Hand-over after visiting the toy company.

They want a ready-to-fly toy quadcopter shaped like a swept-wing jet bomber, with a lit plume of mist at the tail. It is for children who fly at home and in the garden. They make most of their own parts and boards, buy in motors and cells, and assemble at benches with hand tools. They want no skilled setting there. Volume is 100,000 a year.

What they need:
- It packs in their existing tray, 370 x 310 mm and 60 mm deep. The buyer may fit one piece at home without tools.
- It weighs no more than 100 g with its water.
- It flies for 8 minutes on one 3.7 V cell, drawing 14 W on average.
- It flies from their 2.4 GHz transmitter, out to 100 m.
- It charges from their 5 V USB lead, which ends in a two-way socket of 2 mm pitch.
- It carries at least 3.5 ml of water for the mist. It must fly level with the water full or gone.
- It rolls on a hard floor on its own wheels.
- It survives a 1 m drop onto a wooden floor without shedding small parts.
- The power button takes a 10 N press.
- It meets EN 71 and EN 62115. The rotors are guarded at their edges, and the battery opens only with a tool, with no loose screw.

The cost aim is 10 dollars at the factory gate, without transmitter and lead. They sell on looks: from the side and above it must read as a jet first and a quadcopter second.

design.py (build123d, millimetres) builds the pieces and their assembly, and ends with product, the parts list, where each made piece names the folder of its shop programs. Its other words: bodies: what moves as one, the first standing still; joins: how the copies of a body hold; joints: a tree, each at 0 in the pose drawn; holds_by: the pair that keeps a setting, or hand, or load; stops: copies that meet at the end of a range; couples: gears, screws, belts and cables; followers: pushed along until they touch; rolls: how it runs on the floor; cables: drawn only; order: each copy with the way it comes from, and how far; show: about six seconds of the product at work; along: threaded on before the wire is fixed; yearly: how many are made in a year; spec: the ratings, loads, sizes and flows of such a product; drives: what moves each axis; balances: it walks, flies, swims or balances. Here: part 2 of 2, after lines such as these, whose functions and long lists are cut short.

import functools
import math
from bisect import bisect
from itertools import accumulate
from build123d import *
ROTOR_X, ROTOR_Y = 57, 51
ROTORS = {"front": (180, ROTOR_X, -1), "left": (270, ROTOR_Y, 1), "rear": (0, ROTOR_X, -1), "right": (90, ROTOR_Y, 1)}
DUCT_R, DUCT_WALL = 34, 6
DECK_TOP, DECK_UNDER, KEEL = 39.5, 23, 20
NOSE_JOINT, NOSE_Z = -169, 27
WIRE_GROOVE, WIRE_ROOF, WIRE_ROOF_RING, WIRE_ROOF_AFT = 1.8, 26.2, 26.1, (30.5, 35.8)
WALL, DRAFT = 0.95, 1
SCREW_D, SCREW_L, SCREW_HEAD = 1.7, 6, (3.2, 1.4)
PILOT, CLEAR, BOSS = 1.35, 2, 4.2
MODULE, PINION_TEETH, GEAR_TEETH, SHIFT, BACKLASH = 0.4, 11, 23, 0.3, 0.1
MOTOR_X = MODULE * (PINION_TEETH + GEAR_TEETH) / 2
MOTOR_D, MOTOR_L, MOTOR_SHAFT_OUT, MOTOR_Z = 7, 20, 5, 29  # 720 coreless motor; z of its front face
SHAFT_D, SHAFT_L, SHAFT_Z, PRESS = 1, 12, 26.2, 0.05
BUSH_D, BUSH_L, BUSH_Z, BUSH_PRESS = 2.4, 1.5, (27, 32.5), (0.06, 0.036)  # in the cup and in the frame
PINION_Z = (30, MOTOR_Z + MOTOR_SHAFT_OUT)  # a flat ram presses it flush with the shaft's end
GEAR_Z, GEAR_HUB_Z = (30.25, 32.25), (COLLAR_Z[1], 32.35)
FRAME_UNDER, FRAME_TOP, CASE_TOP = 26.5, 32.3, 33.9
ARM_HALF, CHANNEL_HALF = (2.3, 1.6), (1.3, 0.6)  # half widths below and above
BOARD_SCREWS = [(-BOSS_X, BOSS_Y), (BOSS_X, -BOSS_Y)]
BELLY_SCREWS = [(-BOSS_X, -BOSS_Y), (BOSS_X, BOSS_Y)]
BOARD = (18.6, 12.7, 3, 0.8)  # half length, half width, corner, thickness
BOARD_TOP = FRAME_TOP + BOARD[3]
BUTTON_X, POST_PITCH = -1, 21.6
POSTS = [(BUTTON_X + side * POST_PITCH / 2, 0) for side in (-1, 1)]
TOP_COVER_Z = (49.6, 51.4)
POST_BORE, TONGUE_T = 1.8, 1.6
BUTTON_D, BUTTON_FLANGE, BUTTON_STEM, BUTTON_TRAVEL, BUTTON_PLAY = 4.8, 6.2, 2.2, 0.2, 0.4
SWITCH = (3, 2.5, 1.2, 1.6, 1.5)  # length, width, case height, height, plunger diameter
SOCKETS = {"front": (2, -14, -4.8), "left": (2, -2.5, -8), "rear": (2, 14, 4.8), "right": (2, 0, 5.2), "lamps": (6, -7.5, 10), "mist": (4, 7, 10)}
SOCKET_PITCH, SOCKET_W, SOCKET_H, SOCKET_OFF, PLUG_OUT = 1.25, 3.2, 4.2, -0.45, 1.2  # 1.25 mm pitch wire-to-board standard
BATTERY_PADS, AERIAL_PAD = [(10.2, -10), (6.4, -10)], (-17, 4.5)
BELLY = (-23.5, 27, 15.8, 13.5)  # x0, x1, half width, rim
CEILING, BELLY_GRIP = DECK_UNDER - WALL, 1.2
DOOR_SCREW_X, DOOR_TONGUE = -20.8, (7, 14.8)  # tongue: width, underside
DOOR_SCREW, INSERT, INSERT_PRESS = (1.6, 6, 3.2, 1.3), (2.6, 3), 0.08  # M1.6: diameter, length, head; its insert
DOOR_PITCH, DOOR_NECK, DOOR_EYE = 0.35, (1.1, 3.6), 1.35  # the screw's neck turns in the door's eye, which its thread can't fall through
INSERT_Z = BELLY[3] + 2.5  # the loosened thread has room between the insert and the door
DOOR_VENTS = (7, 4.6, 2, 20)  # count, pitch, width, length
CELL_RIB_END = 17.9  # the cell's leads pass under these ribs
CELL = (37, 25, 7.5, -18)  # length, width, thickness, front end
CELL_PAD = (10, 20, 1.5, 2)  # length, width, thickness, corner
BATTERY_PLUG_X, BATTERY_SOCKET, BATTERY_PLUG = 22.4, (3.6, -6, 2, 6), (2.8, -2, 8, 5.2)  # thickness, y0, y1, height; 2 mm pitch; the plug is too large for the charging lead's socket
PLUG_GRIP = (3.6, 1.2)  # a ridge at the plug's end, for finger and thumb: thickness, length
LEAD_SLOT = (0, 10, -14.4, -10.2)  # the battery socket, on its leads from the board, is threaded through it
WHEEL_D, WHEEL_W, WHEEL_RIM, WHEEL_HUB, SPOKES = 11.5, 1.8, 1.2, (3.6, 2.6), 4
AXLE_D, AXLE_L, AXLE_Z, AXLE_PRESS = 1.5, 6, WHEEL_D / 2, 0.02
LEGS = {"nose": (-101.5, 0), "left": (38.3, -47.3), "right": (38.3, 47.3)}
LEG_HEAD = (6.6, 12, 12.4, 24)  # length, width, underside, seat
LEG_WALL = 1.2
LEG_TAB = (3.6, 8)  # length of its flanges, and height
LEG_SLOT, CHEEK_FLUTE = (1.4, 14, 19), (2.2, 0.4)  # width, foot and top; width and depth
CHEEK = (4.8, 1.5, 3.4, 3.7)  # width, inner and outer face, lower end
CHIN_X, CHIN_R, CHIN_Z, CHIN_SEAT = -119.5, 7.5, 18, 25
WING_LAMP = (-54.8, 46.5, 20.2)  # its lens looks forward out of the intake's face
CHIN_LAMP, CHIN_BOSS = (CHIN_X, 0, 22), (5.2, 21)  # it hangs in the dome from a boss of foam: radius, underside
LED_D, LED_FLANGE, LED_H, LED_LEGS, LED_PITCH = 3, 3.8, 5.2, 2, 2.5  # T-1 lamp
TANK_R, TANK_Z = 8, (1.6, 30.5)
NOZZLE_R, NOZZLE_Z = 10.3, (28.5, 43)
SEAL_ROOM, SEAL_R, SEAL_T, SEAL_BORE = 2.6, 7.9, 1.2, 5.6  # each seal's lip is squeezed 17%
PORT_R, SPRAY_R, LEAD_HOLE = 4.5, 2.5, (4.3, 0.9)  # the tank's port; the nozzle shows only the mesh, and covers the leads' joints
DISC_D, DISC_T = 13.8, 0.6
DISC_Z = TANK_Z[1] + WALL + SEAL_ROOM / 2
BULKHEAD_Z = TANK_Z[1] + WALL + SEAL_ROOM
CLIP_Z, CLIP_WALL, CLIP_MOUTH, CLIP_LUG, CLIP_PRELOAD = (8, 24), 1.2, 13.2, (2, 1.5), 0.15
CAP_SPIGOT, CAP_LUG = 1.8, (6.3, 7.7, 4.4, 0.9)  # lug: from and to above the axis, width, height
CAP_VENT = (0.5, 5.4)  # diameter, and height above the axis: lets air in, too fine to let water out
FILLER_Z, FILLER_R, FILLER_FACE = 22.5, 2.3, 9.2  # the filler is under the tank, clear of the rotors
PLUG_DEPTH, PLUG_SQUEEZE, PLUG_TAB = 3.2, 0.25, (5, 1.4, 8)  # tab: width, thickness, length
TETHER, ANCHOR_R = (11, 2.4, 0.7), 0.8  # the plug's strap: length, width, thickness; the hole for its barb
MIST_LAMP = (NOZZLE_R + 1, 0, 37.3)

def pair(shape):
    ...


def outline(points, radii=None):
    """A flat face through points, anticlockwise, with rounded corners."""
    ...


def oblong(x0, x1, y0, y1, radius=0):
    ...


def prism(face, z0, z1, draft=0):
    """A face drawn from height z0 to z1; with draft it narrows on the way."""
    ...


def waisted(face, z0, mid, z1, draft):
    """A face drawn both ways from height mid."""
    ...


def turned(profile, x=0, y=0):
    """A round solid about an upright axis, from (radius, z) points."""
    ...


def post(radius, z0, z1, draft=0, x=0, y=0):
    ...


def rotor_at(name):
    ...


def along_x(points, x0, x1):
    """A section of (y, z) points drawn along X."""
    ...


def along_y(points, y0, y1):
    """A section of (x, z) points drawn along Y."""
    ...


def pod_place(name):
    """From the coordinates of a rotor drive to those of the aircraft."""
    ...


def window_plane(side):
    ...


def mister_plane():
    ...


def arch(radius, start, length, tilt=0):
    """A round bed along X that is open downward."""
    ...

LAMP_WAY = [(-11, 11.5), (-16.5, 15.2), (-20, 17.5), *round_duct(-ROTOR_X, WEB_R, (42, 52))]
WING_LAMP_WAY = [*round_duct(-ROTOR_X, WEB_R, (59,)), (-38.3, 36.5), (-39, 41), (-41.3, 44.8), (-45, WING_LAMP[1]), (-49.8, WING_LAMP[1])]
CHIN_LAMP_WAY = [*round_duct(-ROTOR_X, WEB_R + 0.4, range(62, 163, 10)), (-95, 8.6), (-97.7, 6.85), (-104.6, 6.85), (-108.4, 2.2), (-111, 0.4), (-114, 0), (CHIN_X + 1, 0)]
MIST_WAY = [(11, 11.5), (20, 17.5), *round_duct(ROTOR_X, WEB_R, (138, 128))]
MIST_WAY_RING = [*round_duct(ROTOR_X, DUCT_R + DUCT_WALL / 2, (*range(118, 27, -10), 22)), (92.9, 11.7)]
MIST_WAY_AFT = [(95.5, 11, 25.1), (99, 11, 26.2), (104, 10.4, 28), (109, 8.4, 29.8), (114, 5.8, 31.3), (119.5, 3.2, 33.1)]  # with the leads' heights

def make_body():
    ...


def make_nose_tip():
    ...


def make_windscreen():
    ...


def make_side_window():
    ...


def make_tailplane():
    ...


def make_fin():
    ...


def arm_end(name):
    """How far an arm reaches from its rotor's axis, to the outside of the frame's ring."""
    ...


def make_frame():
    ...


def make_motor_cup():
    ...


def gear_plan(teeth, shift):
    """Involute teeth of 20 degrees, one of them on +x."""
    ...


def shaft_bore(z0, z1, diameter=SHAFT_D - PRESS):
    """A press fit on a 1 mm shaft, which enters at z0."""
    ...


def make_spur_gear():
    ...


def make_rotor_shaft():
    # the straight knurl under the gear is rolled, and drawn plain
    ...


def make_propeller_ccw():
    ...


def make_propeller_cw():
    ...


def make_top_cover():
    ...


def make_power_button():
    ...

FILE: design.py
def make_flight_board():
    half_x, half_y, corner, thickness = BOARD
    with BuildPart() as board:
        with BuildSketch():
            RectangleRounded(2 * half_x, 2 * half_y, corner)
            with Locations(*BOARD_SCREWS, *POSTS):
                Circle(CLEAR / 2, mode=Mode.SUBTRACT)
        extrude(amount=thickness)
    return board.part


def belly_plan(inset=0):
    x0, x1, half, _ = BELLY
    return oblong(x0 + inset, x1 - inset, inset - half, half - inset, 2.5 - inset)


def tongue_slot():
    width, under = DOOR_TONGUE
    return prism(oblong(BELLY[1] - WALL - 0.2, BELLY[1] + 1, -width / 2 - 0.2, width / 2 + 0.2), under - 0.05, under + WALL + 0.15)


def head_recess(x, y):
    return post(SCREW_HEAD[0] / 2 + 0.3, CEILING, FRAME_UNDER - BELLY_GRIP, DRAFT, x, y)


@functools.cache
def make_lower_cover():
    x0, x1, half, rim = BELLY
    length, width, _, front = CELL
    tab, side, seat = ARM_HALF[0], BATTERY_SOCKET[0] / 2, (INSERT[0] - INSERT_PRESS) / 2
    with BuildPart() as cover:
        add(prism(belly_plan(), rim, DECK_UNDER, DRAFT))
        add(prism(belly_plan(WALL), rim, CEILING, DRAFT), mode=Mode.SUBTRACT)
        # ribs that bed the cell
        for x in (front + 4, front + length - 6):
            add(pair(prism(oblong(x - 0.5, x + 0.5, width / 2 + 0.3, half - 0.5), CEILING, CELL_RIB_END, 0.6)))
        add(pair(prism(oblong(x0 + 0.5, front - 0.4, 8, 9.1), CEILING, rim + 2, 0.6)))
        # an open cradle, which the battery socket and its plug lift out of; its wall keeps them off the cell
        y0, y1 = BATTERY_SOCKET[1] - 0.15, BATTERY_PLUG[2] + 0.15
        add(prism(oblong(front + length + 0.3, BATTERY_PLUG_X - side - 0.1, y0 - 1, y1 + 1), CEILING, CEILING - BATTERY_SOCKET[3], 0.6))
        for y in (y0 - 0.5, y1 + 0.5):
            add(prism(oblong(front + length + 1, x1 - 0.5, y - 0.5, y + 0.5), CEILING, CEILING - 1.3))
        for y in (BATTERY_SOCKET[1] + 2, BATTERY_SOCKET[2] - 1):
            add(prism(oblong(BATTERY_PLUG_X + side + 0.1, x1 - 0.5, y - 0.5, y + 0.5), CEILING, CEILING - 2.8))
        add(post(INSERT[0] - 0.05, CEILING, rim, 0.6, DOOR_SCREW_X))
        add(turned([(seat + 0.2, rim), (seat + 0.15, INSERT_Z), (seat, INSERT_Z + 0.3), (seat, INSERT_Z + INSERT[1]), (seat - 0.15, INSERT_Z + INSERT[1]), (seat - 0.2, CEILING)], DOOR_SCREW_X), mode=Mode.SUBTRACT)
        for x, y in BELLY_SCREWS:
            add(post(SCREW_HEAD[0] / 2 + 0.3 + WALL, DECK_UNDER, FRAME_UNDER, DRAFT, x, y))
            add([head_recess(x, y), post(CLEAR / 2, CEILING, FRAME_UNDER, 0, x, y)], mode=Mode.SUBTRACT)
        # tabs that shut the foam's slots under the arms
        for way in (-1, 1):
            add(prism(oblong(*sorted((way * (ROTOR_X - DUCT_R - 1.2), way * (ROTOR_X - DUCT_R - 0.1))), -tab, tab), DECK_UNDER, FRAME_UNDER, DRAFT))
            add(prism(oblong(-tab, tab, *sorted((way * (half - 1.3), way * (half - 0.2)))), DECK_UNDER, FRAME_UNDER, DRAFT))
        add([prism(oblong(*LEAD_SLOT, 1.5), CEILING, DECK_UNDER), tongue_slot()], mode=Mode.SUBTRACT)
    return cover.part


def make_battery_door():
    _, x1, half, rim = BELLY
    width, under = DOOR_TONGUE
    vents, vent_pitch, vent_width, vent_length = DOOR_VENTS
    riser = x1 - WALL - 0.25
    with BuildPart() as door:
        with BuildSketch(Plane.XY.offset(rim - WALL)):
            add(belly_plan())
            add(oblong(riser, x1 + 1, -width / 2 - 0.5, width / 2 + 0.5), mode=Mode.SUBTRACT)
            with Locations((DOOR_SCREW_X, 0)):
                Circle(DOOR_EYE / 2, mode=Mode.SUBTRACT)
            with GridLocations(vent_pitch, 0, vents, 1):
                SlotOverall(vent_length, vent_width, 90, mode=Mode.SUBTRACT)
        extrude(amount=WALL)
        add(along_y([(riser - WALL, rim), (riser, rim), (riser, under), (x1 - 0.3, under), (x1, under + 0.2), (x1, under + WALL), (riser - WALL, under + WALL)], -width / 2, width / 2))
        add(pair(prism(oblong(-17, 20, half - WALL - 1.25, half - WALL - 0.15), rim, rim + 1.2)))
        # a rib keeps the battery socket in its cradle
        middle = (BATTERY_SOCKET[1] + BATTERY_SOCKET[2]) / 2
        add(prism(oblong(BATTERY_PLUG_X - 1.2, riser - WALL, middle - 0.55, middle + 0.55), rim, CEILING - BATTERY_SOCKET[3] - 0.1))
    return door.part


def make_cell_pad():
    with BuildPart() as pad:
        with BuildSketch():
            RectangleRounded(*CELL_PAD[:2], CELL_PAD[3])
        extrude(amount=CELL_PAD[2])
    return pad.part


# ---------------------------------------------------------------- landing gear and chin dome
def leg_tab(play=0):
    """A channel that stands on the rear and side walls of the head, and is glued into the foam."""
    length, width, _, seat = LEG_HEAD
    flange, height = LEG_TAB
    rear, half, top = length / 2, width / 2, seat + height + 3 * play
    plan = outline([(rear - flange - play, -half - play), (rear + play, -half - play), (rear + play, half + play), (rear - flange - play, half + play)], [0, 0.8, 0.8, 0])
    inside = oblong(-rear, rear - LEG_WALL - play, LEG_WALL + play - half, half - LEG_WALL - play)
    return prism(plan, seat, top, 0.6).cut(prism(inside, seat, top, -0.6))


def leg_room():
    length, width, under, seat = LEG_HEAD
    return prism(oblong(LEG_WALL - length / 2, length / 2 - LEG_WALL, LEG_WALL - width / 2, width / 2 - LEG_WALL), seat, under + LEG_WALL, 0.6)


def leg_side():
    """What is sunk into a leg from its right side: the axle's eye with its lead-in, the flute of the cheek and the slot in the head."""
    _, width, under, _ = LEG_HEAD
    _, inner, outer, _ = CHEEK
    (flute_w, depth), (slot_w, foot, top), radius = CHEEK_FLUTE, LEG_SLOT, (AXLE_D - AXLE_PRESS) / 2
    eye = turned([(radius, inner - 0.3), (radius, outer - depth - 0.25), (radius + 0.15, outer - depth), (radius + 0.15, width)]).translate((0, -AXLE_Z, 0))
    flute = prism(oblong(-flute_w / 2, flute_w / 2, 0.4 - under, flute_w / 2 - AXLE_Z, flute_w / 2 - 0.05), outer - depth, width)
    slot = prism(oblong(-slot_w / 2, slot_w / 2, -top, -foot, 0.4), width / 2 - LEG_WALL - 0.3, width)
    return [shape.rotate(Axis.X, -90) for shape in (eye, flute, slot)]


@functools.cache
def make_leg():
    length, width, under, seat = LEG_HEAD
    cheek_w, inner, outer, end = CHEEK
    cheek = along_y([(-cheek_w / 2, under), (0.15 - cheek_w / 2, end + 1), (1.1 - cheek_w / 2, end), (cheek_w / 2 - 1.1, end), (cheek_w / 2 - 0.15, end + 1), (cheek_w / 2, under)], 0, outer + 1)
    cheek &= along_x([(inner - 0.1, under), (inner, end), (outer, end), (outer + 0.1, under)], -cheek_w, cheek_w)
    with BuildPart() as leg:
        add(prism(oblong(-length / 2, length / 2, -width / 2, width / 2, 0.8), seat, under, 0.6))
        add(pair(cheek))
        add(leg_room(), mode=Mode.SUBTRACT)
        add([side for shape in leg_side() for side in pair(shape)], mode=Mode.SUBTRACT)
        add(leg_tab())
    return leg.part


@functools.cache
def make_wheel():
    hub_d, hub_w = WHEEL_HUB
    with BuildPart() as wheel:
        with BuildSketch():
            Circle(WHEEL_D / 2)
            Circle(WHEEL_D / 2 - WHEEL_RIM, mode=Mode.SUBTRACT)
            with PolarLocations(WHEEL_D / 4 - 0.3, SPOKES):
                Rectangle(WHEEL_D / 2 - 0.6, WHEEL_RIM)
        extrude(amount=WHEEL_W / 2, both=True)
        fillet([e for e in wheel.edges().filter_by(GeomType.CIRCLE) if abs(e.radius - WHEEL_D / 2) < 1e-6], 0.4)
        Cylinder(hub_d / 2, hub_w)
        Hole(AXLE_D / 2 + 0.1)
    return wheel.part


def dome(inset):
    radius = CHIN_R - inset
    flare = (CHIN_SEAT - CHIN_Z) * math.tan(math.radians(0.6))
    arc = Edge.make_three_point_arc(*(Vector(0, 0, CHIN_Z) + Vector(radius, 0, 0).rotate(Axis.Y, a) for a in (90, 45, 0)))
    wall = Wire.make_polygon([(radius, 0, CHIN_Z), (radius + flare, 0, CHIN_SEAT), (0, 0, CHIN_SEAT), (0, 0, CHIN_Z - radius)], close=False)
    return Solid.revolve(Face(Wire([arc, *wall.edges()])), 360, Axis.Z)


def make_chin_dome():
    with BuildPart() as lens:
        add(dome(0))
        add(dome(1.05), mode=Mode.SUBTRACT)
    return lens.part


# ---------------------------------------------------------------- mister
TANK_BORE = [(TANK_R - WALL, TANK_Z[0]), (TANK_R - WALL - 0.26, TANK_Z[1] - 0.3)]
TANK_SEAT = [(PORT_R, TANK_Z[1] - 0.3), (PORT_R, TANK_Z[1] + WALL), (SEAL_R + 0.3, TANK_Z[1] + WALL), (SEAL_R + 0.35, BULKHEAD_Z)]


FILLER = Pos(-FILLER_FACE, 0, FILLER_Z) * Rot(0, 90, 0)  # z runs into the tank, x forward


def clip_lugs(play=0):
    width, length = CLIP_LUG
    return [Solid.make_box(NOZZLE_R - WALL - TANK_R + 0.4 + 10 * play, width + 2 * play, length + 2 * play, Plane((TANK_R - 0.5, -width / 2 - play, z - length / 2 - play))) for z in CLIP_Z]


def make_water_tank():
    flange = NOZZLE_R - WALL - 0.1
    with BuildPart() as tank:
        with BuildSketch(Plane.XZ):
            with BuildLine():
                Polyline(*TANK_BORE, *TANK_SEAT, (flange - 0.15, BULKHEAD_Z), (flange, BULKHEAD_Z - 0.4), (flange, TANK_Z[1] + 0.1), (TANK_R, TANK_Z[1] - 0.1), (TANK_R, TANK_Z[0]), close=True)
            make_face()
        revolve(axis=Axis.Z)
        add(clip_lugs())
        # the filler's neck, and a boss for the plug's strap
        holes = ((FILLER_R, 0), (ANCHOR_R, TETHER[0]))
        add([FILLER * post(radius + WALL + 0.1, 0, FILLER_FACE - TANK_R + WALL + 0.1, -DRAFT, x) for radius, x in holes])
        add(turned(TANK_BORE), mode=Mode.SUBTRACT)
        add([FILLER * turned([(radius + 0.2, 0), (radius, 0.3), (radius, PLUG_DEPTH)], x) for radius, x in holes], mode=Mode.SUBTRACT)
    return tank.part


def make_tank_cap():
    seat, spigot = TANK_Z[0], TANK_R - WALL - 0.05
    low, high, width, height = CAP_LUG
    with BuildPart() as cap:
        with BuildSketch(Plane.XZ):
            with BuildLine():
                Polyline((0, 0), (TANK_R - 0.8, 0.2), (TANK_R, 0.9), (TANK_R, seat), (spigot, seat), (spigot, seat + CAP_SPIGOT - 0.3), (spigot - 0.2, seat + CAP_SPIGOT), (spigot - WALL, seat + CAP_SPIGOT),
                         (spigot - WALL - 0.05, WALL + 0.3), (0, WALL + 0.1), close=True)
            make_face()
        revolve(axis=Axis.Z)
        add(prism(oblong(low, high, -width / 2, width / 2, 0.4), 0.9, -height, DRAFT))
        add(post(CAP_VENT[0] / 2, -1, seat, 0, CAP_VENT[1]), mode=Mode.SUBTRACT)
    return cap.part


def lamp_slot():
    """The mist lamp's slot in the top of the nozzle"""
    return arch(LED_D / 2 + 0.05, (0, 0, 0), 2.5).rotate(Axis.X, 180).translate((NOZZLE_R - 1.8, 0, MIST_LAMP[2]))


def make_mist_nozzle():
    front, rear = NOZZLE_Z
    bore = NOZZLE_R - WALL
    with BuildPart() as nozzle:
        with BuildSketch(Plane.XZ):
            with BuildLine():
                Polyline((bore + 0.04, front), (bore - 0.04, BULKHEAD_Z), (SPRAY_R, BULKHEAD_Z), (SPRAY_R + 0.2, BULKHEAD_Z + WALL + 0.1), (bore - 0.1, BULKHEAD_Z + WALL + 0.1), (bore - 0.03, rear),
                         (NOZZLE_R - 0.03, rear), (NOZZLE_R + 0.1, front), close=True)
            make_face()
        revolve(axis=Axis.Z)
        add([lamp_slot(), post(LEAD_HOLE[1], BULKHEAD_Z, BULKHEAD_Z + WALL + 0.1, 0, LEAD_HOLE[0])], mode=Mode.SUBTRACT)
    return nozzle.part


def make_disc_seal():
    """One of two rings that hold the disc by its rim; z = 0 is the middle of the disc. Only the lip is squeezed: the collar round it centres the disc."""
    edge, face, top, collar = DISC_D / 2 + 0.05, DISC_T / 2, DISC_T / 2 + SEAL_T, SEAL_ROOM / 2 - 0.2
    with BuildPart() as seal:
        with BuildSketch(Plane.XZ):
            with BuildLine():
                Polyline((edge, 0), (SEAL_R, 0), (SEAL_R, collar), (edge + 0.2, collar), (edge - 0.2, top), (SEAL_BORE + 0.2, top), (SEAL_BORE, collar), (SEAL_BORE, face), (edge, face), close=True)
            make_face()
        revolve(axis=Axis.Z)
    return seal.part


def make_fill_plug():
    """A hollow plug with a tab to pull it by, on a strap whose barb stays in the tank; z = 0 is the filler's face."""
    grip, stem, wall = FILLER_R + PLUG_SQUEEZE, ANCHOR_R + PLUG_SQUEEZE * 0.8, FILLER_FACE - TANK_R + WALL + 0.15
    (length, width, thick), (tab_w, tab_t, tab_l) = TETHER, PLUG_TAB
    with BuildPart() as plug:
        with BuildSketch():
            Circle(FILLER_R + WALL)
            with Locations((length / 2, 0)):
                Rectangle(length, width)
            with Locations((length, 0)):
                Circle(ANCHOR_R + WALL)
        extrude(amount=-thick)
        add(turned([(grip, 0), (grip, PLUG_DEPTH - 0.7), (grip - 0.5, PLUG_DEPTH)]))
        add(post(FILLER_R / 2, PLUG_DEPTH, 0.3, 2), mode=Mode.SUBTRACT)
        add(turned([(stem, 0), (stem, wall), (stem + 0.35, wall), (stem + 0.35, wall + 0.3), (stem - 0.45, wall + 1.5)], length))
        add(prism(oblong(-tab_w / 2, tab_w / 2, -tab_t / 2, tab_t / 2, 0.6), -thick, -thick - tab_l, 0.6))
    return plug.part


def make_tank_clip():
    middle, half = sum(CLIP_Z) / 2, (CLIP_Z[1] - CLIP_Z[0]) / 2
    bore, back = TANK_R - CLIP_PRELOAD, TANK_R + CLIP_WALL  # it is drawn as moulded, smaller than the tank that it grips
    reach = math.sqrt(bore ** 2 - (CLIP_MOUTH / 2) ** 2)
    with BuildPart() as clip:
        with BuildSketch(Plane.XZ):
            with BuildLine():
                Polyline((bore + 0.08, middle - half), (bore, middle), (bore + 0.08, middle + half), (back, middle + half), (back + 0.08, middle), (back, middle - half), close=True)
            make_face()
        revolve(axis=Axis.Z)
        mouth = outline([(-reach, CLIP_MOUTH / 2), (-reach - 2, CLIP_MOUTH / 2 + 1.4), (-12, 12), (-12, -12), (-reach - 2, -CLIP_MOUTH / 2 - 1.4), (-reach, -CLIP_MOUTH / 2)])
        add(waisted(mouth, middle - half - 1, middle, middle + half + 1, -0.6), mode=Mode.SUBTRACT)
        add(clip_lugs(0.1), mode=Mode.SUBTRACT)
    return clip.part


# ---------------------------------------------------------------- bought parts
def make_motor_can():
    with BuildPart() as can:
        with Locations((0, 0, -MOTOR_L / 2)):
            Cylinder(MOTOR_D / 2, MOTOR_L)
        fillet(can.edges().group_by(Axis.Z)[-1], 0.4)  # drawn can: rounded at the front, rolled over the plastic cap at the rear
        with Locations((0, 0, 0.2)):
            Cylinder(1.25, 0.6)
        with Locations((0, 0, -MOTOR_L)):
            Cylinder(MOTOR_D / 2 - 0.5, 0.8, mode=Mode.SUBTRACT)
        with PolarLocations(MOTOR_D * 0.3, 3, 90):
            Hole(0.35, 0.6)
        with Locations((0, 0, 0.5)):
            Hole(SHAFT_D / 2 + 0.03, MOTOR_L - 1.5)
    return can.part


def make_motor_shaft():
    with BuildPart() as shaft:
        with Locations((0, 0, MOTOR_SHAFT_OUT)):
            Cylinder(SHAFT_D / 2, MOTOR_SHAFT_OUT + MOTOR_L - 3, align=(Align.CENTER, Align.CENTER, Align.MAX))
        chamfer(shaft.edges().group_by(Axis.Z)[-1], 0.1)
    return shaft.part


def make_pinion():
    with BuildPart() as pinion:
        add(prism(gear_plan(PINION_TEETH, SHIFT), *PINION_Z))
        add(shaft_bore(*PINION_Z), mode=Mode.SUBTRACT)
    return pinion.part


def dowel(diameter, length):
    with BuildPart() as pin:
        Cylinder(diameter / 2, length, align=(Align.CENTER, Align.CENTER, Align.MIN))
        chamfer(pin.edges().filter_by(GeomType.CIRCLE), diameter / 10)
    return pin.part


def make_wheel_axle():
    return dowel(AXLE_D, AXLE_L)


def make_bush():
    with BuildPart() as bush:
        Cylinder(BUSH_D / 2, BUSH_L, align=(Align.CENTER, Align.CENTER, Align.MIN))
        chamfer(bush.edges().filter_by(GeomType.CIRCLE), 0.1)
        Hole(SHAFT_D / 2 + 0.02)
    return bush.part


def make_screw():
    diameter, height = SCREW_HEAD
    with BuildPart() as screw:
        add(turned([(0.15, -SCREW_L), (SCREW_D / 2, 1.35 - SCREW_L), (SCREW_D / 2, 0), (diameter / 2, 0), (diameter / 2, 0.8), (diameter / 2 - 0.5, height)]))
        with Locations((0, 0, height)):
            Box(1.8, 0.4, 1.4, mode=Mode.SUBTRACT)
            Box(0.4, 1.8, 1.4, mode=Mode.SUBTRACT)
    return screw.part


def make_door_screw():
    (diameter, length, head, height), (neck, neck_l) = DOOR_SCREW, DOOR_NECK
    with BuildPart() as screw:
        add(turned([(diameter / 2 - 0.2, -length), (diameter / 2, 0.2 - length), (diameter / 2, -neck_l), (neck / 2, -neck_l), (neck / 2, 0), (head / 2, 0), (head / 2, 0.6), (head / 2 - 0.6, height)]))
        with Locations((0, 0, height)):
            Box(1.7, 0.4, 1.4, mode=Mode.SUBTRACT)
            Box(0.4, 1.7, 1.4, mode=Mode.SUBTRACT)
    return screw.part


def make_door_insert():
    with BuildPart() as insert:
        Cylinder(INSERT[0] / 2, INSERT[1], align=(Align.CENTER, Align.CENTER, Align.MAX))
        Hole(DOOR_SCREW[0] / 2)
    return insert.part


def make_led():
    with BuildPart() as led:
        Cylinder(LED_D / 2, LED_H, align=(Align.CENTER, Align.CENTER, Align.MIN))
        fillet(led.edges().sort_by(Axis.Z)[-1], LED_D / 2 - 0.05)
        Cylinder(LED_FLANGE / 2, 1, align=(Align.CENTER, Align.CENTER, Align.MIN))
        with GridLocations(0, LED_PITCH, 1, 2):
            Box(0.5, 0.5, LED_LEGS, align=(Align.CENTER, Align.CENTER, Align.MAX))
    return led.part


def plug_plan(ways, play=0):
    """A 1.25 mm pitch plug from above, with its key."""
    half_x, half_y = (ways - 1) * SOCKET_PITCH / 2 + 1 + play, 1 + play
    return outline([(-half_x, -half_y), (half_x, -half_y), (half_x, half_y), (0.5, half_y), (0.5, half_y + 0.3), (-0.5, half_y + 0.3), (-0.5, half_y), (-half_x, half_y)])


def socket_body(ways):
    with BuildPart() as socket:
        Box((ways - 1) * SOCKET_PITCH + 3, SOCKET_W, SOCKET_H, align=(Align.CENTER, Align.CENTER, Align.MAX))
        add(prism(plug_plan(ways), -1, -SOCKET_H), mode=Mode.SUBTRACT)
    return socket.part


def plug_body(ways):
    with BuildPart() as plug:
        add(prism(plug_plan(ways, 0.02), -1, -SOCKET_H - PLUG_OUT))
    return plug.part


def make_motor_socket():
    return socket_body(SOCKETS["front"][0])


def make_motor_plug():
    return plug_body(SOCKETS["front"][0])


def make_lamp_socket():
    return socket_body(SOCKETS["lamps"][0])


def make_lamp_plug():
    return plug_body(SOCKETS["lamps"][0])


def make_mist_socket():
    return socket_body(SOCKETS["mist"][0])


def make_mist_plug():
    return plug_body(SOCKETS["mist"][0])


def make_power_switch():
    length, width, height, _, plunger = SWITCH
    with BuildPart() as case:
        Box(length, width, height, align=(Align.CENTER, Align.CENTER, Align.MIN))
        with Locations((0, 0, height)):
            Hole(plunger / 2 + 0.03, 0.7 + BUTTON_TRAVEL)
    return case.part


def make_switch_plunger():
    with BuildPart() as plunger:
        add(post(SWITCH[4] / 2, SWITCH[2] - 0.7, SWITCH[3]))
    return plunger.part


def make_battery():
    with BuildPart() as cell:
        Box(*CELL[:3], align=(Align.MIN, Align.CENTER, Align.MIN))
        fillet(cell.edges().filter_by(Axis.X), 2)
        chamfer(cell.faces().sort_by(Axis.X)[0].edges(), 0.4)
    return cell.part


def battery_plug_shape(grip=0):
    thick, y0, y1, height = BATTERY_PLUG
    thick += grip
    middle = -BATTERY_SOCKET[3] / 2
    keyed = [(-thick / 2, middle - height / 2), (thick / 2, middle - height / 2), (thick / 2, middle + height / 2 - 0.8), (thick / 2 - 0.8, middle + height / 2), (-thick / 2, middle + height / 2)]
    return along_y(keyed, y0, y1)


def make_battery_socket():
    thick, y0, y1, height = BATTERY_SOCKET
    with BuildPart() as socket:
        add(prism(oblong(-thick / 2, thick / 2, y0, y1), -height, 0))
        add(battery_plug_shape(), mode=Mode.SUBTRACT)
    return socket.part


def make_battery_plug():
    with BuildPart() as plug:
        add(battery_plug_shape(0.04))
        (thick, length), (_, _, end, height) = PLUG_GRIP, BATTERY_PLUG
        with Locations((0, end - length / 2, -BATTERY_SOCKET[3] / 2)):
            Box(thick, length, height)
    return plug.part


def make_atomiser_disc():
    with BuildPart() as atomiser:
        Cylinder(DISC_D / 2, DISC_T)
        with Locations((0, 0, DISC_T / 2)):
            Hole(2.5, DISC_T - 0.1)  # inside the ceramic ring lies the steel mesh
    return atomiser.part


# ---------------------------------------------------------------- assembly
PODS = [pod_place(name) for name in ROTORS]
FLIPPED, FORWARD = Rot(180, 0, 0), Rot(0, -90, 0)
MISTER = mister_plane().location


def under_board(name):
    _, x, y = SOCKETS[name]
    return Pos(x, y + SOCKET_OFF, FRAME_TOP)


if __name__ == "__main__":
    cup, bush, shaft, gear, pinion, can, rotor = make_motor_cup(), make_bush(), make_rotor_shaft(), make_spur_gear(), make_pinion(), make_motor_can(), make_motor_shaft()
    clockwise, anticlockwise, leg, wheel, window, seal = make_propeller_cw(), make_propeller_ccw(), make_leg(), make_wheel(), make_side_window(), make_disc_seal()
    axle, screw, led, socket, plug = make_wheel_axle(), make_screw(), make_led(), make_motor_socket(), make_motor_plug()
    assembly = Compound(children=[
        Location() * make_body(),  # Body-1
        Pos(NOSE_JOINT, 0, NOSE_Z) * make_nose_tip(),  # Nose tip-1
        Location() * make_windscreen(),  # Windscreen-1
        *[window_plane(side).location * window for side in (-1, 1)],  # Side window
        Location() * make_tailplane(),  # Tailplane-1
        Location() * make_fin(),  # Fin-1
        Location() * make_frame(),  # Frame-1
        *[pod * cup for pod in PODS],  # Motor cup
        *[pod * Pos(0, 0, z) * bush for z in BUSH_Z for pod in PODS],  # Bush
        *[pod * Pos(MOTOR_X, 0, MOTOR_Z) * can for pod in PODS],  # Motor can
        *[pod * Pos(MOTOR_X, 0, MOTOR_Z) * rotor for pod in PODS],  # Motor shaft
        *[pod * Pos(MOTOR_X, 0, 0) * pinion for pod in PODS],  # Pinion
        *[pod * gear for pod in PODS],  # Spur gear
        *[pod * Pos(0, 0, SHAFT_Z) * shaft for pod in PODS],  # Rotor shaft
        *[Pos(*rotor_at(name), 0) * Rot(0, 0, 180) * clockwise for name in ("front", "rear")],  # Propeller CW
        *[Pos(*rotor_at(name), 0) * anticlockwise for name in ("left", "right")],  # Propeller CCW
        Pos(0, 0, FRAME_TOP) * make_flight_board(),  # Flight board-1
        Pos(BUTTON_X, 0, BOARD_TOP) * make_power_switch(),  # Power switch-1
        Pos(BUTTON_X, 0, BOARD_TOP) * make_switch_plunger(),  # Switch plunger-1
        *[under_board(name) * socket for name in ROTORS],  # Motor socket
        *[under_board(name) * plug for name in ROTORS],  # Motor plug
        under_board("lamps") * make_lamp_socket(),  # Lamp socket-1
        under_board("lamps") * make_lamp_plug(),  # Lamp plug-1
        under_board("mist") * make_mist_socket(),  # Mist socket-1
        under_board("mist") * make_mist_plug(),  # Mist plug-1
        Pos(BUTTON_X, 0, 0) * make_power_button(),  # Power button-1
        Location() * make_top_cover(),  # Top cover-1
        Location() * make_lower_cover(),  # Lower cover-1
        Location() * make_battery_door(),  # Battery door-1
        Pos(CELL[3], 0, BELLY[3]) * make_battery(),  # Battery-1
        Pos(0, 0, CEILING - CELL_PAD[2]) * make_cell_pad(),  # Cell pad-1
        Pos(BATTERY_PLUG_X, 0, CEILING) * make_battery_socket(),  # Battery socket-1
        Pos(BATTERY_PLUG_X, 0, CEILING) * make_battery_plug(),  # Battery plug-1
        *[Pos(x, y, BOARD_TOP) * screw for x, y in BOARD_SCREWS],  # Screw
        *[Pos(x, y, FRAME_TOP - TONGUE_T) * FLIPPED * screw for x, y in POSTS],  # Screw
        *[Pos(x, y, FRAME_UNDER - BELLY_GRIP) * FLIPPED * screw for x, y in BELLY_SCREWS],  # Screw
        Pos(DOOR_SCREW_X, 0, INSERT_Z) * FLIPPED * make_door_insert(),  # Door insert-1
        Pos(DOOR_SCREW_X, 0, BELLY[3] - WALL) * FLIPPED * make_door_screw(),  # Door screw-1
        *[Pos(x, y, 0) * leg for x, y in LEGS.values()],  # Leg
        *[Pos(x, y, AXLE_Z) * Rot(90, 0, 0) * wheel for x, y in LEGS.values()],  # Wheel
        *[Pos(x, y + AXLE_L / 2, AXLE_Z) * Rot(90, 0, 0) * axle for x, y in LEGS.values()],  # Wheel axle
        Pos(CHIN_X, 0, 0) * make_chin_dome(),  # Chin dome-1
        Pos(*CHIN_LAMP) * FLIPPED * Rot(0, 0, 90) * led,  # White LED-1
        *[Pos(WING_LAMP[0], side * WING_LAMP[1], WING_LAMP[2]) * FORWARD * led for side in (-1, 1)],  # White LED
        MISTER * make_tank_clip(),  # Tank clip-1
        MISTER * make_water_tank(),  # Water tank-1
        MISTER * make_tank_cap(),  # Tank cap-1
        MISTER * FILLER * make_fill_plug(),  # Fill plug-1
        MISTER * Pos(0, 0, DISC_Z) * FLIPPED * seal,  # Disc seal-1
        MISTER * Pos(0, 0, DISC_Z) * make_atomiser_disc(),  # Atomiser disc-1
        MISTER * Pos(0, 0, DISC_Z) * seal,  # Disc seal-2
        MISTER * make_mist_nozzle(),  # Mist nozzle-1
        MISTER * Pos(*MIST_LAMP) * FORWARD * led,  # Orange LED-1
    ])


# ---------------------------------------------------------------- wiring
MOTOR_WIRE, THIN_WIRE, BATTERY_WIRE = 0.7, 0.55, 1.2
UP, DOWN = Vector(0, 0, 1), Vector(0, 0, -1)
PLUG_END = FRAME_TOP - SOCKET_H - PLUG_OUT


def cable(diameter, colour, way):
    """way: points, or (point, direction); a bare point takes its direction from its neighbours."""
    spots = [Vector(step[0] if isinstance(step[0], (tuple, Vector)) else step) if isinstance(step, tuple) else step for step in way]
    through = []
    for k, (step, spot) in enumerate(zip(way, spots)):
        given = isinstance(step, tuple) and len(step) == 2
        heading = Vector(step[1]) if given else (spots[k + 1] - spot).normalized() + (spot - spots[k - 1]).normalized()
        through.append(["frame", [round(v, 2) for v in spot], [round(v, 3) for v in heading.normalized()]])
    return {"d": diameter, "finish": f"{colour} plastic", "through": through}


def placed(place, way):
    return [((place * Pos(*spot)).position, (Location((0, 0, 0), place.orientation) * Pos(*heading)).position) for spot, heading in way]


def into_plug(name, pin, coming_from, radius=2.3):
    """The last bend of a lead, up into its plug."""
    ways, x, y = SOCKETS[name]
    end = Vector(x + (pin - (ways - 1) / 2) * SOCKET_PITCH, y + SOCKET_OFF, PLUG_END)
    heading = (end - Vector(*coming_from, PLUG_END)).normalized()
    return [(end - heading * radius + DOWN * radius, heading), (end, UP)]


def in_groove(way, side, level):
    """Points along a groove's plan, to one side of its middle."""
    path = [Vector(*p, level) for p in way]
    ways = [(b - a).normalized() for a, b in zip(path, path[1:])]
    return [p + (a + b).normalized().cross(UP) * side for p, a, b in zip(path, [ways[0], *ways], [*ways, ways[-1]])]


def motor_leads(name):
    """The mesh reverses the sense: a clockwise motor (red plus, blue minus) drives an anticlockwise rotor, an anticlockwise one (white plus, black minus) a clockwise rotor."""
    riser, cap, bend, run = MOTOR_X + 4.35, MOTOR_Z - MOTOR_L + 0.4, 2.2, FRAME_UNDER + 2
    leads = []
    for pin, colour in enumerate(("red", "blue") if ROTORS[name][2] > 0 else ("white", "black")):
        y = (pin - 0.5) * 0.76
        way = placed(pod_place(name), [((riser - 2 * bend, y, cap), (0, 0, -1)), ((riser - bend, y, cap - bend), (1, 0, 0)), ((riser, y, cap), (0, 0, 1)), ((riser, y, run - 2.5), (0, 0, 1)),
                                       ((riser + 2.5, y, run), (1, 0, 0)), ((arm_end(name) - 9, y, run), (1, 0, 0)), ((arm_end(name) - 1.8, y, FRAME_UNDER + 0.6), (1, 0, -0.25))])
        leads.append(cable(MOTOR_WIRE, colour, way + into_plug(name, pin, tuple(way[-1][0] + way[-1][1] * 2)[:2])))
    return leads

def lamp_leads(first_pin, lamp, way, level, dip=()):
    """Two leads from a lamp to the lamp plug; way runs from the middle outward."""
    leads = []
    for k, colour in enumerate(("red", "black")):
        side = k - 0.5
        run = in_groove(way[::-1], -side * 0.7, level)
        run = [Vector(p.X, p.Y, z) for p, z in zip(run, [*dip, *[level] * len(run)])]
        if lamp == CHIN_LAMP:
            leg = Vector(lamp) + Vector(side * LED_PITCH, 0, LED_LEGS)
            start = [(leg, UP), (leg + Vector(1.7, side * 0.7, 1.7), (1, 0, 0))]
        else:
            start = [(Vector(lamp) + Vector(LED_LEGS, side * LED_PITCH, 0), (1, 0, 0)), (Vector(lamp) + Vector(LED_LEGS + 3.3, side * 0.7, 0.55), (1, 0, 0))]
        leads.append(cable(THIN_WIRE, colour, [*start, *run, *into_plug("lamps", first_pin + k, way[0], 1.9)]))
    return leads


def mist_leads():
    leads, top = [], NOZZLE_R + 2.2
    for pin, colour in enumerate(("red", "black", "yellow", "white")):
        side, upper = pin % 2 - 0.5, pin // 2
        if upper:  # from the lamp
            tip, z = MIST_LAMP[0] + LED_LEGS, MIST_LAMP[2]
            start = [((tip, side * LED_PITCH, z), (1, 0, 0)), ((tip + 2.1, side * 1.8 - 0.5, z - 2.3), (0, -0.2, -1))]
        else:  # from the disc, through a hole in the nozzle's bulkhead, where they are glued, and the lamp's slot
            x, y, back = LEAD_HOLE[0], side * 0.7, MIST_LAMP[2] + 3.6
            start = [((x, y, DISC_Z + DISC_T / 2), (0, 0, 1)), ((x, y, back - 2), (0, 0, 1)), ((x + 2, y, back), (1, 0, 0)), ((top - 2.2, y, back), (1, 0, 0)), ((top + 0.5, y - 2.6, back - 3.6), (0, -0.3, -1))]
        aft = in_groove([p[:2] for p in MIST_WAY_AFT[::-1]], -side * 0.7, 0.7 * upper)
        aft = [p + UP * z for p, (_, _, z) in zip(aft, MIST_WAY_AFT[::-1])]
        ring = in_groove([*MIST_WAY_RING[::-1], *MIST_WAY[:0:-1], MIST_CORNER], -side * 0.7, WIRE_ROOF_RING - 1.1 + 0.7 * upper)
        leads.append(cable(THIN_WIRE, colour, [*placed(MISTER, start), *aft, *ring, *into_plug("mist", pin, MIST_CORNER, 1.9)]))
    return leads


def battery_leads():
    """The cell's leads run aft beside it. The socket hangs on 30 of slack lead that lies on its other side, so that cell, plug and socket lift out together."""
    leads, x, front, side = [], BATTERY_PLUG_X, CELL[3], CELL[1] / 2 + 0.7
    for k, (colour, (pad_x, pad_y)) in enumerate(zip(("red", "black"), BATTERY_PADS)):
        z, run = CEILING - 2 - 2 * k, CELL_RIB_END - 1.2 - 1.4 * k
        to_end = lambda way, end: [((x - 8, way * side, run), (1, 0, 0)), ((x - 3.8, way * side, run + 0.6), (1, 0, 0.3)), ((x, way * (side - 3.9), z - 0.4), (0, -way, 0.3)), ((x, end, z), (0, -way, 0))]
        leads.append(cable(BATTERY_WIRE, colour, [((front + 2, side - 0.7, run), (1, 0.5, 0)), ((front + 6, side, run), (1, 0, 0)), *to_end(1, BATTERY_PLUG[2])]))
        leads.append(cable(BATTERY_WIRE, colour, [((pad_x, pad_y, FRAME_TOP), DOWN), ((pad_x, pad_y, FRAME_TOP - 2), DOWN), ((pad_x - 2.6, pad_y - 1.6, DECK_UNDER + 2), (-0.6, -0.45, -1)),
                                                  ((pad_x - 4.3, -side, run + 3.8), DOWN), ((pad_x - 0.5, -side, run), (1, 0, 0)), *to_end(-1, BATTERY_SOCKET[1])]))
    return leads


def aerial():
    """A quarter wave of wire, 31 long, that lies under the roof of the board's room."""
    x, y = AERIAL_PAD
    return cable(THIN_WIRE, "grey", [((x, y, BOARD_TOP), UP), ((x, y, BOARD_TOP + 2), UP), ((x, y - 2, BOARD_TOP + 4), (0, -1, 0)), ((x, -7, BOARD_TOP + 4), (0, -1, 0)), ((x + 4, -11, BOARD_TOP + 4), (1, 0, 0)), ((x + 14, -11, BOARD_TOP + 4), (1, 0, 0))])


MIST_CORNER, LAMP_CORNER = (13.3, 13), (-14, 13.5)  # where the grooves open into the board's room
mirrored = lambda way: [(x, -y) for x, y in way]
wing_way = [LAMP_CORNER, *LAMP_WAY[1:], (-37.1, 32.9), *WING_LAMP_WAY[1:-1]]
wing_dip = (21.5, 22.7, 24)


# ---------------------------------------------------------------- product
def copies(name, numbers):
    return [f"{name}-{n}" for n in numbers]


def made(name, material, finish, **more):
    return {name: {"folder": name.lower().replace(" ", "_"), "material": material, "finish": finish, **more}}


def bought(name, what, material, finish, grams, **more):
    return {name: {"bought": what, "material": material, "finish": finish, "grams": grams, **more}}


def on_mister(z):
    return [round(v, 2) for v in (MISTER * Pos(0, 0, z)).position]


def put(names, way, travel, **more):
    return {"put": [names] if isinstance(names, str) else names, "from": [round(v, 4) for v in way], "travel": travel, **more}


FOUR, THREE = range(1, 5), range(1, 4)
PROPELLERS = ["Propeller CW-1", "Propeller CCW-1", "Propeller CW-2", "Propeller CCW-2"]
FOAM_BLACK, BLACK = "#2f2f31 plastic", "#1b1b1c plastic"
MOTOR = "coreless motor 7 x 20, shaft 1, 3.7 V, 56000 rpm"
TACT = "tactile switch 3 x 2.5 x 1.6, surface mount, 1.6 N"
RATIO = GEAR_TEETH / PINION_TEETH
# With 3.7 V at its motor a rotor turns 17,400 rpm and lifts about 30 gf; it hovers with 23 gf at 15,300 rpm.
# The centre of mass lies 2.5 ahead of the rotors' middle when dry, and 2 behind it with 4 g of water: then the rear rotor gives 26 gf.
# With 0.06 ohm in cell and leads, that takes a cell of 3.7 V (a sixth of its charge left)
MOTOR_FREE_RPM, MOTOR_OHMS, MESH_EFFICIENCY = 56000, 0.77, 0.92
VOLTS, IDLE_AMPS, HOVER_AMPS, FULL_AMPS = 3.7, 0.1, 1.4, 1.75
RPM_PER_VOLT = MOTOR_FREE_RPM / (VOLTS - IDLE_AMPS * MOTOR_OHMS)
ROTOR_RPM = RPM_PER_VOLT * (VOLTS - FULL_AMPS * MOTOR_OHMS) / RATIO
ROTOR_RATED, ROTOR_PEAK = (30 / math.pi / RPM_PER_VOLT * (amps - IDLE_AMPS) * RATIO * MESH_EFFICIENCY for amps in (HOVER_AMPS, FULL_AMPS))  # N m
AFT, MISTER_UP = mister_plane().z_dir, mister_plane().x_dir

product = {
    "name": "Jet-shaped foam toy quadcopter with mist",
    "yearly": 100000,
    "pieces": {
        **made("Body", "foam", FOAM_BLACK),
        **made("Nose tip", "rubber EPDM", "#2f2f31 rubber"),
        **made("Tailplane", "foam", FOAM_BLACK),
        **made("Fin", "foam", FOAM_BLACK),
        **made("Windscreen", "ABS", "#7c7f83 plastic"),
        **made("Side window", "PET", "#7c7f83 plastic"),
        **made("Frame", "ABS", BLACK),
        **made("Motor cup", "PA6", BLACK),  # it bears the motor's heat and the bending of its snap loops
        **made("Spur gear", "PA6", "#3c3c3e plastic"),
        **made("Rotor shaft", "stainless steel 304", "steel"),
        **made("Propeller CW", "PP", "#58585a plastic"),
        **made("Propeller CCW", "PP", "#58585a plastic"),
        **made("Flight board", "FR4", "#b3201c plastic"),
        **made("Top cover", "ABS", "#3c3c3e plastic"),
        **made("Power button", "ABS", "#3c3c3e plastic"),
        **made("Lower cover", "ABS", BLACK),
        **made("Battery door", "ABS", BLACK),
        **made("Cell pad", "foam", BLACK),  # a soft self-adhesive sponge, not the body's foam
        **made("Leg", "ABS", BLACK),
        **made("Wheel", "acetal (POM)", BLACK),
        **made("Chin dome", "PC", "#26262a plastic"),  # smoked: the lamp shines through it
        **made("Tank clip", "ABS", BLACK, flexible=True),
        **made("Water tank", "ABS", BLACK),
        **made("Tank cap", "ABS", BLACK),
        **made("Mist nozzle", "ABS", "#2f2f31 plastic"),
        **made("Disc seal", "silicone", "white rubber"),
        **made("Fill plug", "silicone", "black rubber"),
        **bought("Motor can", MOTOR, "steel, nickel plated", "nickel", 3.3),
        **bought("Motor shaft", MOTOR, "stainless steel", "steel", 0.18),
        **bought("Pinion", f"acetal motor pinion, module {MODULE}, {PINION_TEETH} teeth, shift {SHIFT}, bore {SHAFT_D - PRESS}", "acetal (POM)", "white plastic", 0.09),
        **bought("Wheel axle", f"steel toy axle {AXLE_D} x {AXLE_L}, knurled at one end", "steel, nickel plated", "nickel", 0.08),  # drawn without its knurl
        **bought("Bush", "sintered bronze bush 1 x 2.4 x 1.5, oiled", "sintered bronze", "bronze", 0.04),
        **bought("Power switch", TACT, "PA6", "black plastic", 0.03),
        **bought("Switch plunger", TACT, "acetal (POM)", "grey plastic", 0.005),
        **bought("Motor socket", "1.25 mm pitch socket, 2 way, upright, 2 A", "PA6", "white plastic", 0.06),
        **bought("Motor plug", "1.25 mm pitch plug, 2 way, keyed, 2 A", "PA6", "white plastic", 0.04),
        **bought("Lamp socket", "1.25 mm pitch socket, 6 way, upright, 1 A", "PA6", "white plastic", 0.15),
        **bought("Lamp plug", "1.25 mm pitch plug, 6 way, keyed, 1 A", "PA6", "white plastic", 0.1),
        **bought("Mist socket", "1.25 mm pitch socket, 4 way, upright, 1 A", "PA6", "white plastic", 0.1),
        **bought("Mist plug", "1.25 mm pitch plug, 4 way, keyed, 1 A", "PA6", "white plastic", 0.07),
        **bought("Battery", "lithium polymer pouch cell 752535, 3.7 V, 0.5 Ah, 25C, with protection board and thermistor", "cell in aluminium foil", "aluminium", 13.5),
        **bought("Battery socket", "2 mm pitch in-line socket, 2 way, round 1 mm pins, for plug body 2.8 x 5.2, 9 A", "PA6", "white plastic", 0.2),
        **bought("Battery plug", "2 mm pitch plug, 2 way, keyed, body 2.8 x 5.2, 9 A", "PA6", "white plastic", 0.15),
        **bought("White LED", "white LED, 3 mm, 60 degrees, 3 V, 10 mA", "epoxy", "clear", 0.12),
        **bought("Orange LED", "orange LED, 3 mm, 2 V, 15 mA", "epoxy", "orange plastic", 0.12),
        **bought("Atomiser disc", "piezo mesh atomiser disc 13.8 mm, 110 kHz, 1.5 W, with leads", "stainless steel", "steel", 0.5),
        "Screw": {"bought": f"TAPPING {SCREW_D}x{SCREW_L}"},
        **bought("Door screw", f"captive pan head screw M{DOOR_SCREW[0]} x {DOOR_SCREW[1]}, necked, cross recess", "steel, zinc plated", "zinc steel", 0.12,
                 threads=[{"male": True, "d": DOOR_SCREW[0], "pitch": DOOR_PITCH, "from": [0, 0, -DOOR_NECK[1]], "to": [0, 0, -DOOR_SCREW[1]]}]),
        "Door insert": {"bought": f"INSERT M{DOOR_SCREW[0]}x{INSERT[1]}"},
    },
    "bodies": {
        "frame": ["Body-1"],
        **{f"{name} rotor": [PROPELLERS[n - 1], f"Rotor shaft-{n}", f"Spur gear-{n}"] for n, name in zip(FOUR, ROTORS)},
        **{f"{name} motor": [f"Motor shaft-{n}", f"Pinion-{n}"] for n, name in zip(FOUR, ROTORS)},
        **{f"{name} wheel": [f"Wheel-{n}"] for n, name in zip(THREE, LEGS)},
        "button": ["Power button-1"],
        "plunger": ["Switch plunger-1"],
    },
    "joins": [
        # glue on the foam is a polyolefin hot melt
        *([name, "Body-1", "glue"] for name in ("Nose tip-1", "Windscreen-1", "Side window-1", "Side window-2", "Tailplane-1", "Chin dome-1", "Tank clip-1", *copies("Leg", THREE), *copies("White LED", THREE))),
        # plugs are not press fits: each holds by its contacts and a friction latch, and comes out by hand
        *(join for n in FOUR for join in (
            [f"Motor cup-{n}", "Frame-1", "snap"], [f"Motor can-{n}", f"Motor cup-{n}", "press"], [f"Bush-{n}", f"Motor cup-{n}", "press"], [f"Bush-{n + 4}", "Frame-1", "press"],
            [f"Pinion-{n}", f"Motor shaft-{n}", "press"], [f"Spur gear-{n}", f"Rotor shaft-{n}", "press"], [PROPELLERS[n - 1], f"Rotor shaft-{n}", "press"],
            [f"Motor socket-{n}", "Flight board-1", "solder"], [f"Motor plug-{n}", f"Motor socket-{n}", "press"])),
        *([name, "Flight board-1", "solder"] for name in ("Power switch-1", "Lamp socket-1", "Mist socket-1")),
        *([f"{name} plug-1", f"{name} socket-1", "press"] for name in ("Lamp", "Mist", "Battery")),
        *([f"Wheel axle-{n}", f"Leg-{n}", "press"] for n in THREE),
        ["Fin-1", "Tailplane-1", "snap"],  # the fin travels loose in the box, and the buyer pushes it in
        ["Cell pad-1", "Lower cover-1", "glue"],
        ["Door insert-1", "Lower cover-1", "press"],  # knurled, and pushed in hot
        # solvent cement; a jig holds the nozzle on its stop, against the seals' 20 N, until it has set
        ["Mist nozzle-1", "Water tank-1", "glue"], ["Tank cap-1", "Water tank-1", "glue"],
        ["Water tank-1", "Tank clip-1", "snap"], ["Fill plug-1", "Water tank-1", "press"], ["Orange LED-1", "Mist nozzle-1", "glue"],
    ],
    "joints": [
        *({"name": f"{name} rotor", "type": "hinge", "on": "frame", "moves": f"{name} rotor", "at": [*rotor_at(name), GEAR_Z[0]], "axis": [0, 0, 1]} for name in ROTORS),
        *({"name": f"{name} motor", "type": "hinge", "on": "frame", "moves": f"{name} motor", "at": [round(v, 3) for v in (pod_place(name) * Pos(MOTOR_X, 0, MOTOR_Z)).position], "axis": [0, 0, 1]} for name in ROTORS),
        *({"name": f"{name} wheel", "type": "hinge", "on": "frame", "moves": f"{name} wheel", "at": [x, y, AXLE_Z], "axis": [0, 1, 0]} for name, (x, y) in LEGS.items()),
        {"name": "power button", "type": "slide", "on": "frame", "moves": "button", "at": [BUTTON_X, 0, TOP_COVER_Z[1]], "axis": [0, 0, -1], "range": [-BUTTON_PLAY, BUTTON_TRAVEL], "holds_by": "hand"},
        {"name": "power switch", "type": "slide", "on": "frame", "moves": "plunger", "at": [BUTTON_X, 0, BOARD_TOP], "axis": [0, 0, -1], "range": [0, BUTTON_TRAVEL], "holds_by": "hand"},  # its dome springs back
    ],
    "stops": [{"joint": "power button", "at": -BUTTON_PLAY, "between": ["Power button-1", "Top cover-1"]},
              {"joint": "power button", "at": BUTTON_TRAVEL, "between": ["Power button-1", "Switch plunger-1"]},
              {"joint": "power switch", "at": BUTTON_TRAVEL, "between": ["Switch plunger-1", "Power switch-1"]}],
    "followers": [{"joint": "power switch", "between": ["Switch plunger-1", "Power button-1"], "toward": -1}],
    "couples": [{"follows": f"{name} motor", "drive": f"{name} rotor", "ratio": -RATIO, "between": [f"Pinion-{n}", f"Spur gear-{n}"]} for n, name in zip(FOUR, ROTORS)],
    "drives": [{"joint": f"{name} rotor", "by": [f"Motor can-{n}", f"Motor shaft-{n}"], "rated": round(ROTOR_RATED, 5), "peak": round(ROTOR_PEAK, 5),
                "speed": round(6 * ROTOR_RPM, -3), "brake": False} for n, name in zip(FOUR, ROTORS)],
    "balances": True,
    "rolls": {"along": [-1, 0, 0], "wheels": [[f"{name} wheel", f"Wheel-{n}"] for n, name in zip(THREE, LEGS)]},
    # Motors: Q1 to Q4, each by a pair of leads inside its arm to its own plug. The controller ramps each start and limits the duty to 1.75 A a motor.
    # Shunts R41 to R44 tell it their summed current, and it cuts all four within 0.1 s when a blocked one rises toward its 4.8 A.
    # Atomiser disc, 70 V peak to peak and 1.5 W: Q5 and the tapped coil L2, with shunt R16, by which a dry disc is stopped; mist lamp: Q6; both by the four-way mist plug, round the rear duct.
    # Chin and wing lamps: Q7, by the six-way lamp plug. Gyro, accelerometer, barometer and power switch are on the board.
    # The power button wakes the controller and puts it to sleep; only the battery plug breaks the whole circuit.
    # There is no stop button: the transmitter's stop command or the power button cuts the motors, by Q1 to Q4 and by the main transistor Q8 in their common feed.
    # Dabs of hot melt hold the leads in the foam's grooves, and are not drawn
    "cables": [
        *(lead for name in ROTORS for lead in motor_leads(name)),
        *lamp_leads(0, WING_LAMP, wing_way, WIRE_ROOF - 1.3, wing_dip),
        *lamp_leads(2, CHIN_LAMP, [LAMP_CORNER, *LAMP_WAY[1:], *CHIN_LAMP_WAY[:-1]], WIRE_ROOF - 0.6),
        *lamp_leads(4, (WING_LAMP[0], -WING_LAMP[1], WING_LAMP[2]), [(-8, 3), (-8, -7), *mirrored([(-10.5, 11.2), *wing_way])], WIRE_ROOF - 1.3, wing_dip),
        *mist_leads(), *battery_leads(), aerial(),
    ],
    "order": [
        *(step for n in FOUR for step in (
            {"group": f"motor {n}", "steps": [{"put": [f"Motor can-{n}", f"Motor shaft-{n}"]}, put(f"Pinion-{n}", UP, 8)]},
            {"group": f"spindle {n}", "steps": [{"put": [f"Rotor shaft-{n}"]}, put(f"Spur gear-{n}", UP, 12)]},
            {"group": f"drive {n}", "steps": [{"put": [f"Motor cup-{n}"]}, put(f"Bush-{n}", UP, 6), put(f"@motor {n}", UP, 25), put(f"@spindle {n}", UP, 10)]})),
        {"group": "board", "steps": [{"put": ["Flight board-1"]}, put(["Power switch-1", "Switch plunger-1"], UP, 5), put([*copies("Motor socket", FOUR), "Lamp socket-1", "Mist socket-1"], DOWN, 5)]},
        {"group": "chassis", "steps": [{"put": ["Frame-1"]}, put(copies("Bush", range(5, 9)), DOWN, 10), *(put(f"@drive {n}", DOWN, 15) for n in FOUR),
                                       put("@board", UP, 10), put(copies("Screw", (1, 2)), UP, 8), put(copies("Motor plug", FOUR), DOWN, 8)]},
        {"group": "belly", "steps": [{"put": ["Lower cover-1"]}, put(["Door insert-1", "Cell pad-1"], DOWN, 12)]},
        {"group": "mister", "steps": [{"put": ["Water tank-1"]}, put("Disc seal-1", AFT, 6), put("Atomiser disc-1", AFT, 6), put("Disc seal-2", AFT, 6), put("Mist nozzle-1", AFT, 10),
                                      put("Orange LED-1", MISTER_UP, 8), put("Tank cap-1", -AFT, 8), put("Fill plug-1", -MISTER_UP, 8)]},
        {"group": "cell lead", "steps": [{"put": ["Battery socket-1"]}, put("Battery plug-1", (0, 1, 0), 6)]},
        *({"group": f"{name} leg", "steps": [{"put": [f"Leg-{n}"]}, put(f"Wheel-{n}", DOWN, 10), put(f"Wheel axle-{n}", (0, 1, 0), 8)]} for n, name in zip(THREE, LEGS)),
        {"put": ["Body-1"]},
        put("Nose tip-1", (-1, 0, 0), 10), put("Windscreen-1", UP, 8),
        *(put(f"Side window-{n}", window_plane(side).z_dir * -side, 5) for n, side in ((1, -1), (2, 1))),
        put(copies("White LED", THREE), DOWN, 12), put(["Chin dome-1", "Tank clip-1"], DOWN, 20), put("@mister", -MISTER_UP, 25),
        put("@chassis", DOWN, 25), put(["Lamp plug-1", "Mist plug-1"], DOWN, 15),
        put("Power button-1", UP, 20), put("Top cover-1", UP, 20), put(copies("Screw", (3, 4)), DOWN, 20),
        put("@belly", DOWN, 12), put(copies("Screw", (5, 6)), DOWN, 20),
        *(put(f"@{name} leg", DOWN, 15) for name in LEGS),
        put("Tailplane-1", UP, 10), put("Fin-1", UP, 15), put(PROPELLERS, UP, 20),
        put("@cell lead", DOWN, 12), put("Battery-1", DOWN, 12),
        {"put": ["Battery door-1"], "path": [[-1.4, 0, 0], [0, 0, -6]]},
        put("Door screw-1", DOWN, 8, lead=DOOR_PITCH, at=[DOOR_SCREW_X, 0, BELLY[3]]),  # it forms its way through the door's eye once, and then stays in the door
    ],
    "show": [
        {"move": {"power button": BUTTON_TRAVEL}, "seconds": 0.4},
        {"move": {"power button": 0}, "light": True, "seconds": 0.4},
        {"move": {f"{name} rotor": 360 * hand for name, (_, _, hand) in ROTORS.items()}, "seconds": 1.5},
        {"move": {"roll": 120, **{f"{name} rotor": 2880 * hand for name, (_, _, hand) in ROTORS.items()}}, "seconds": 4, "steady": True},
    ],
    # loads: pushing in the six-way plug, and a finger on the button
    "spec": {"grams": 85, "size": [330, 280, None], "volts": 3.7, "watts": 14, "run_hours": 0.13, "use": "toy",
             "flows": [{"of": "water", "bar": 0, "in": on_mister(TANK_Z[0] + CAP_SPIGOT + 2), "out": on_mister(DISC_Z - DISC_T), "bore": 2 * PORT_R - 1}],
             "loads": [{"on": "Lamp socket-1", "newtons": 20, "way": [0, 0, 1]}, {"on": "Power button-1", "newtons": 10, "way": [0, 0, -1]}]},
}
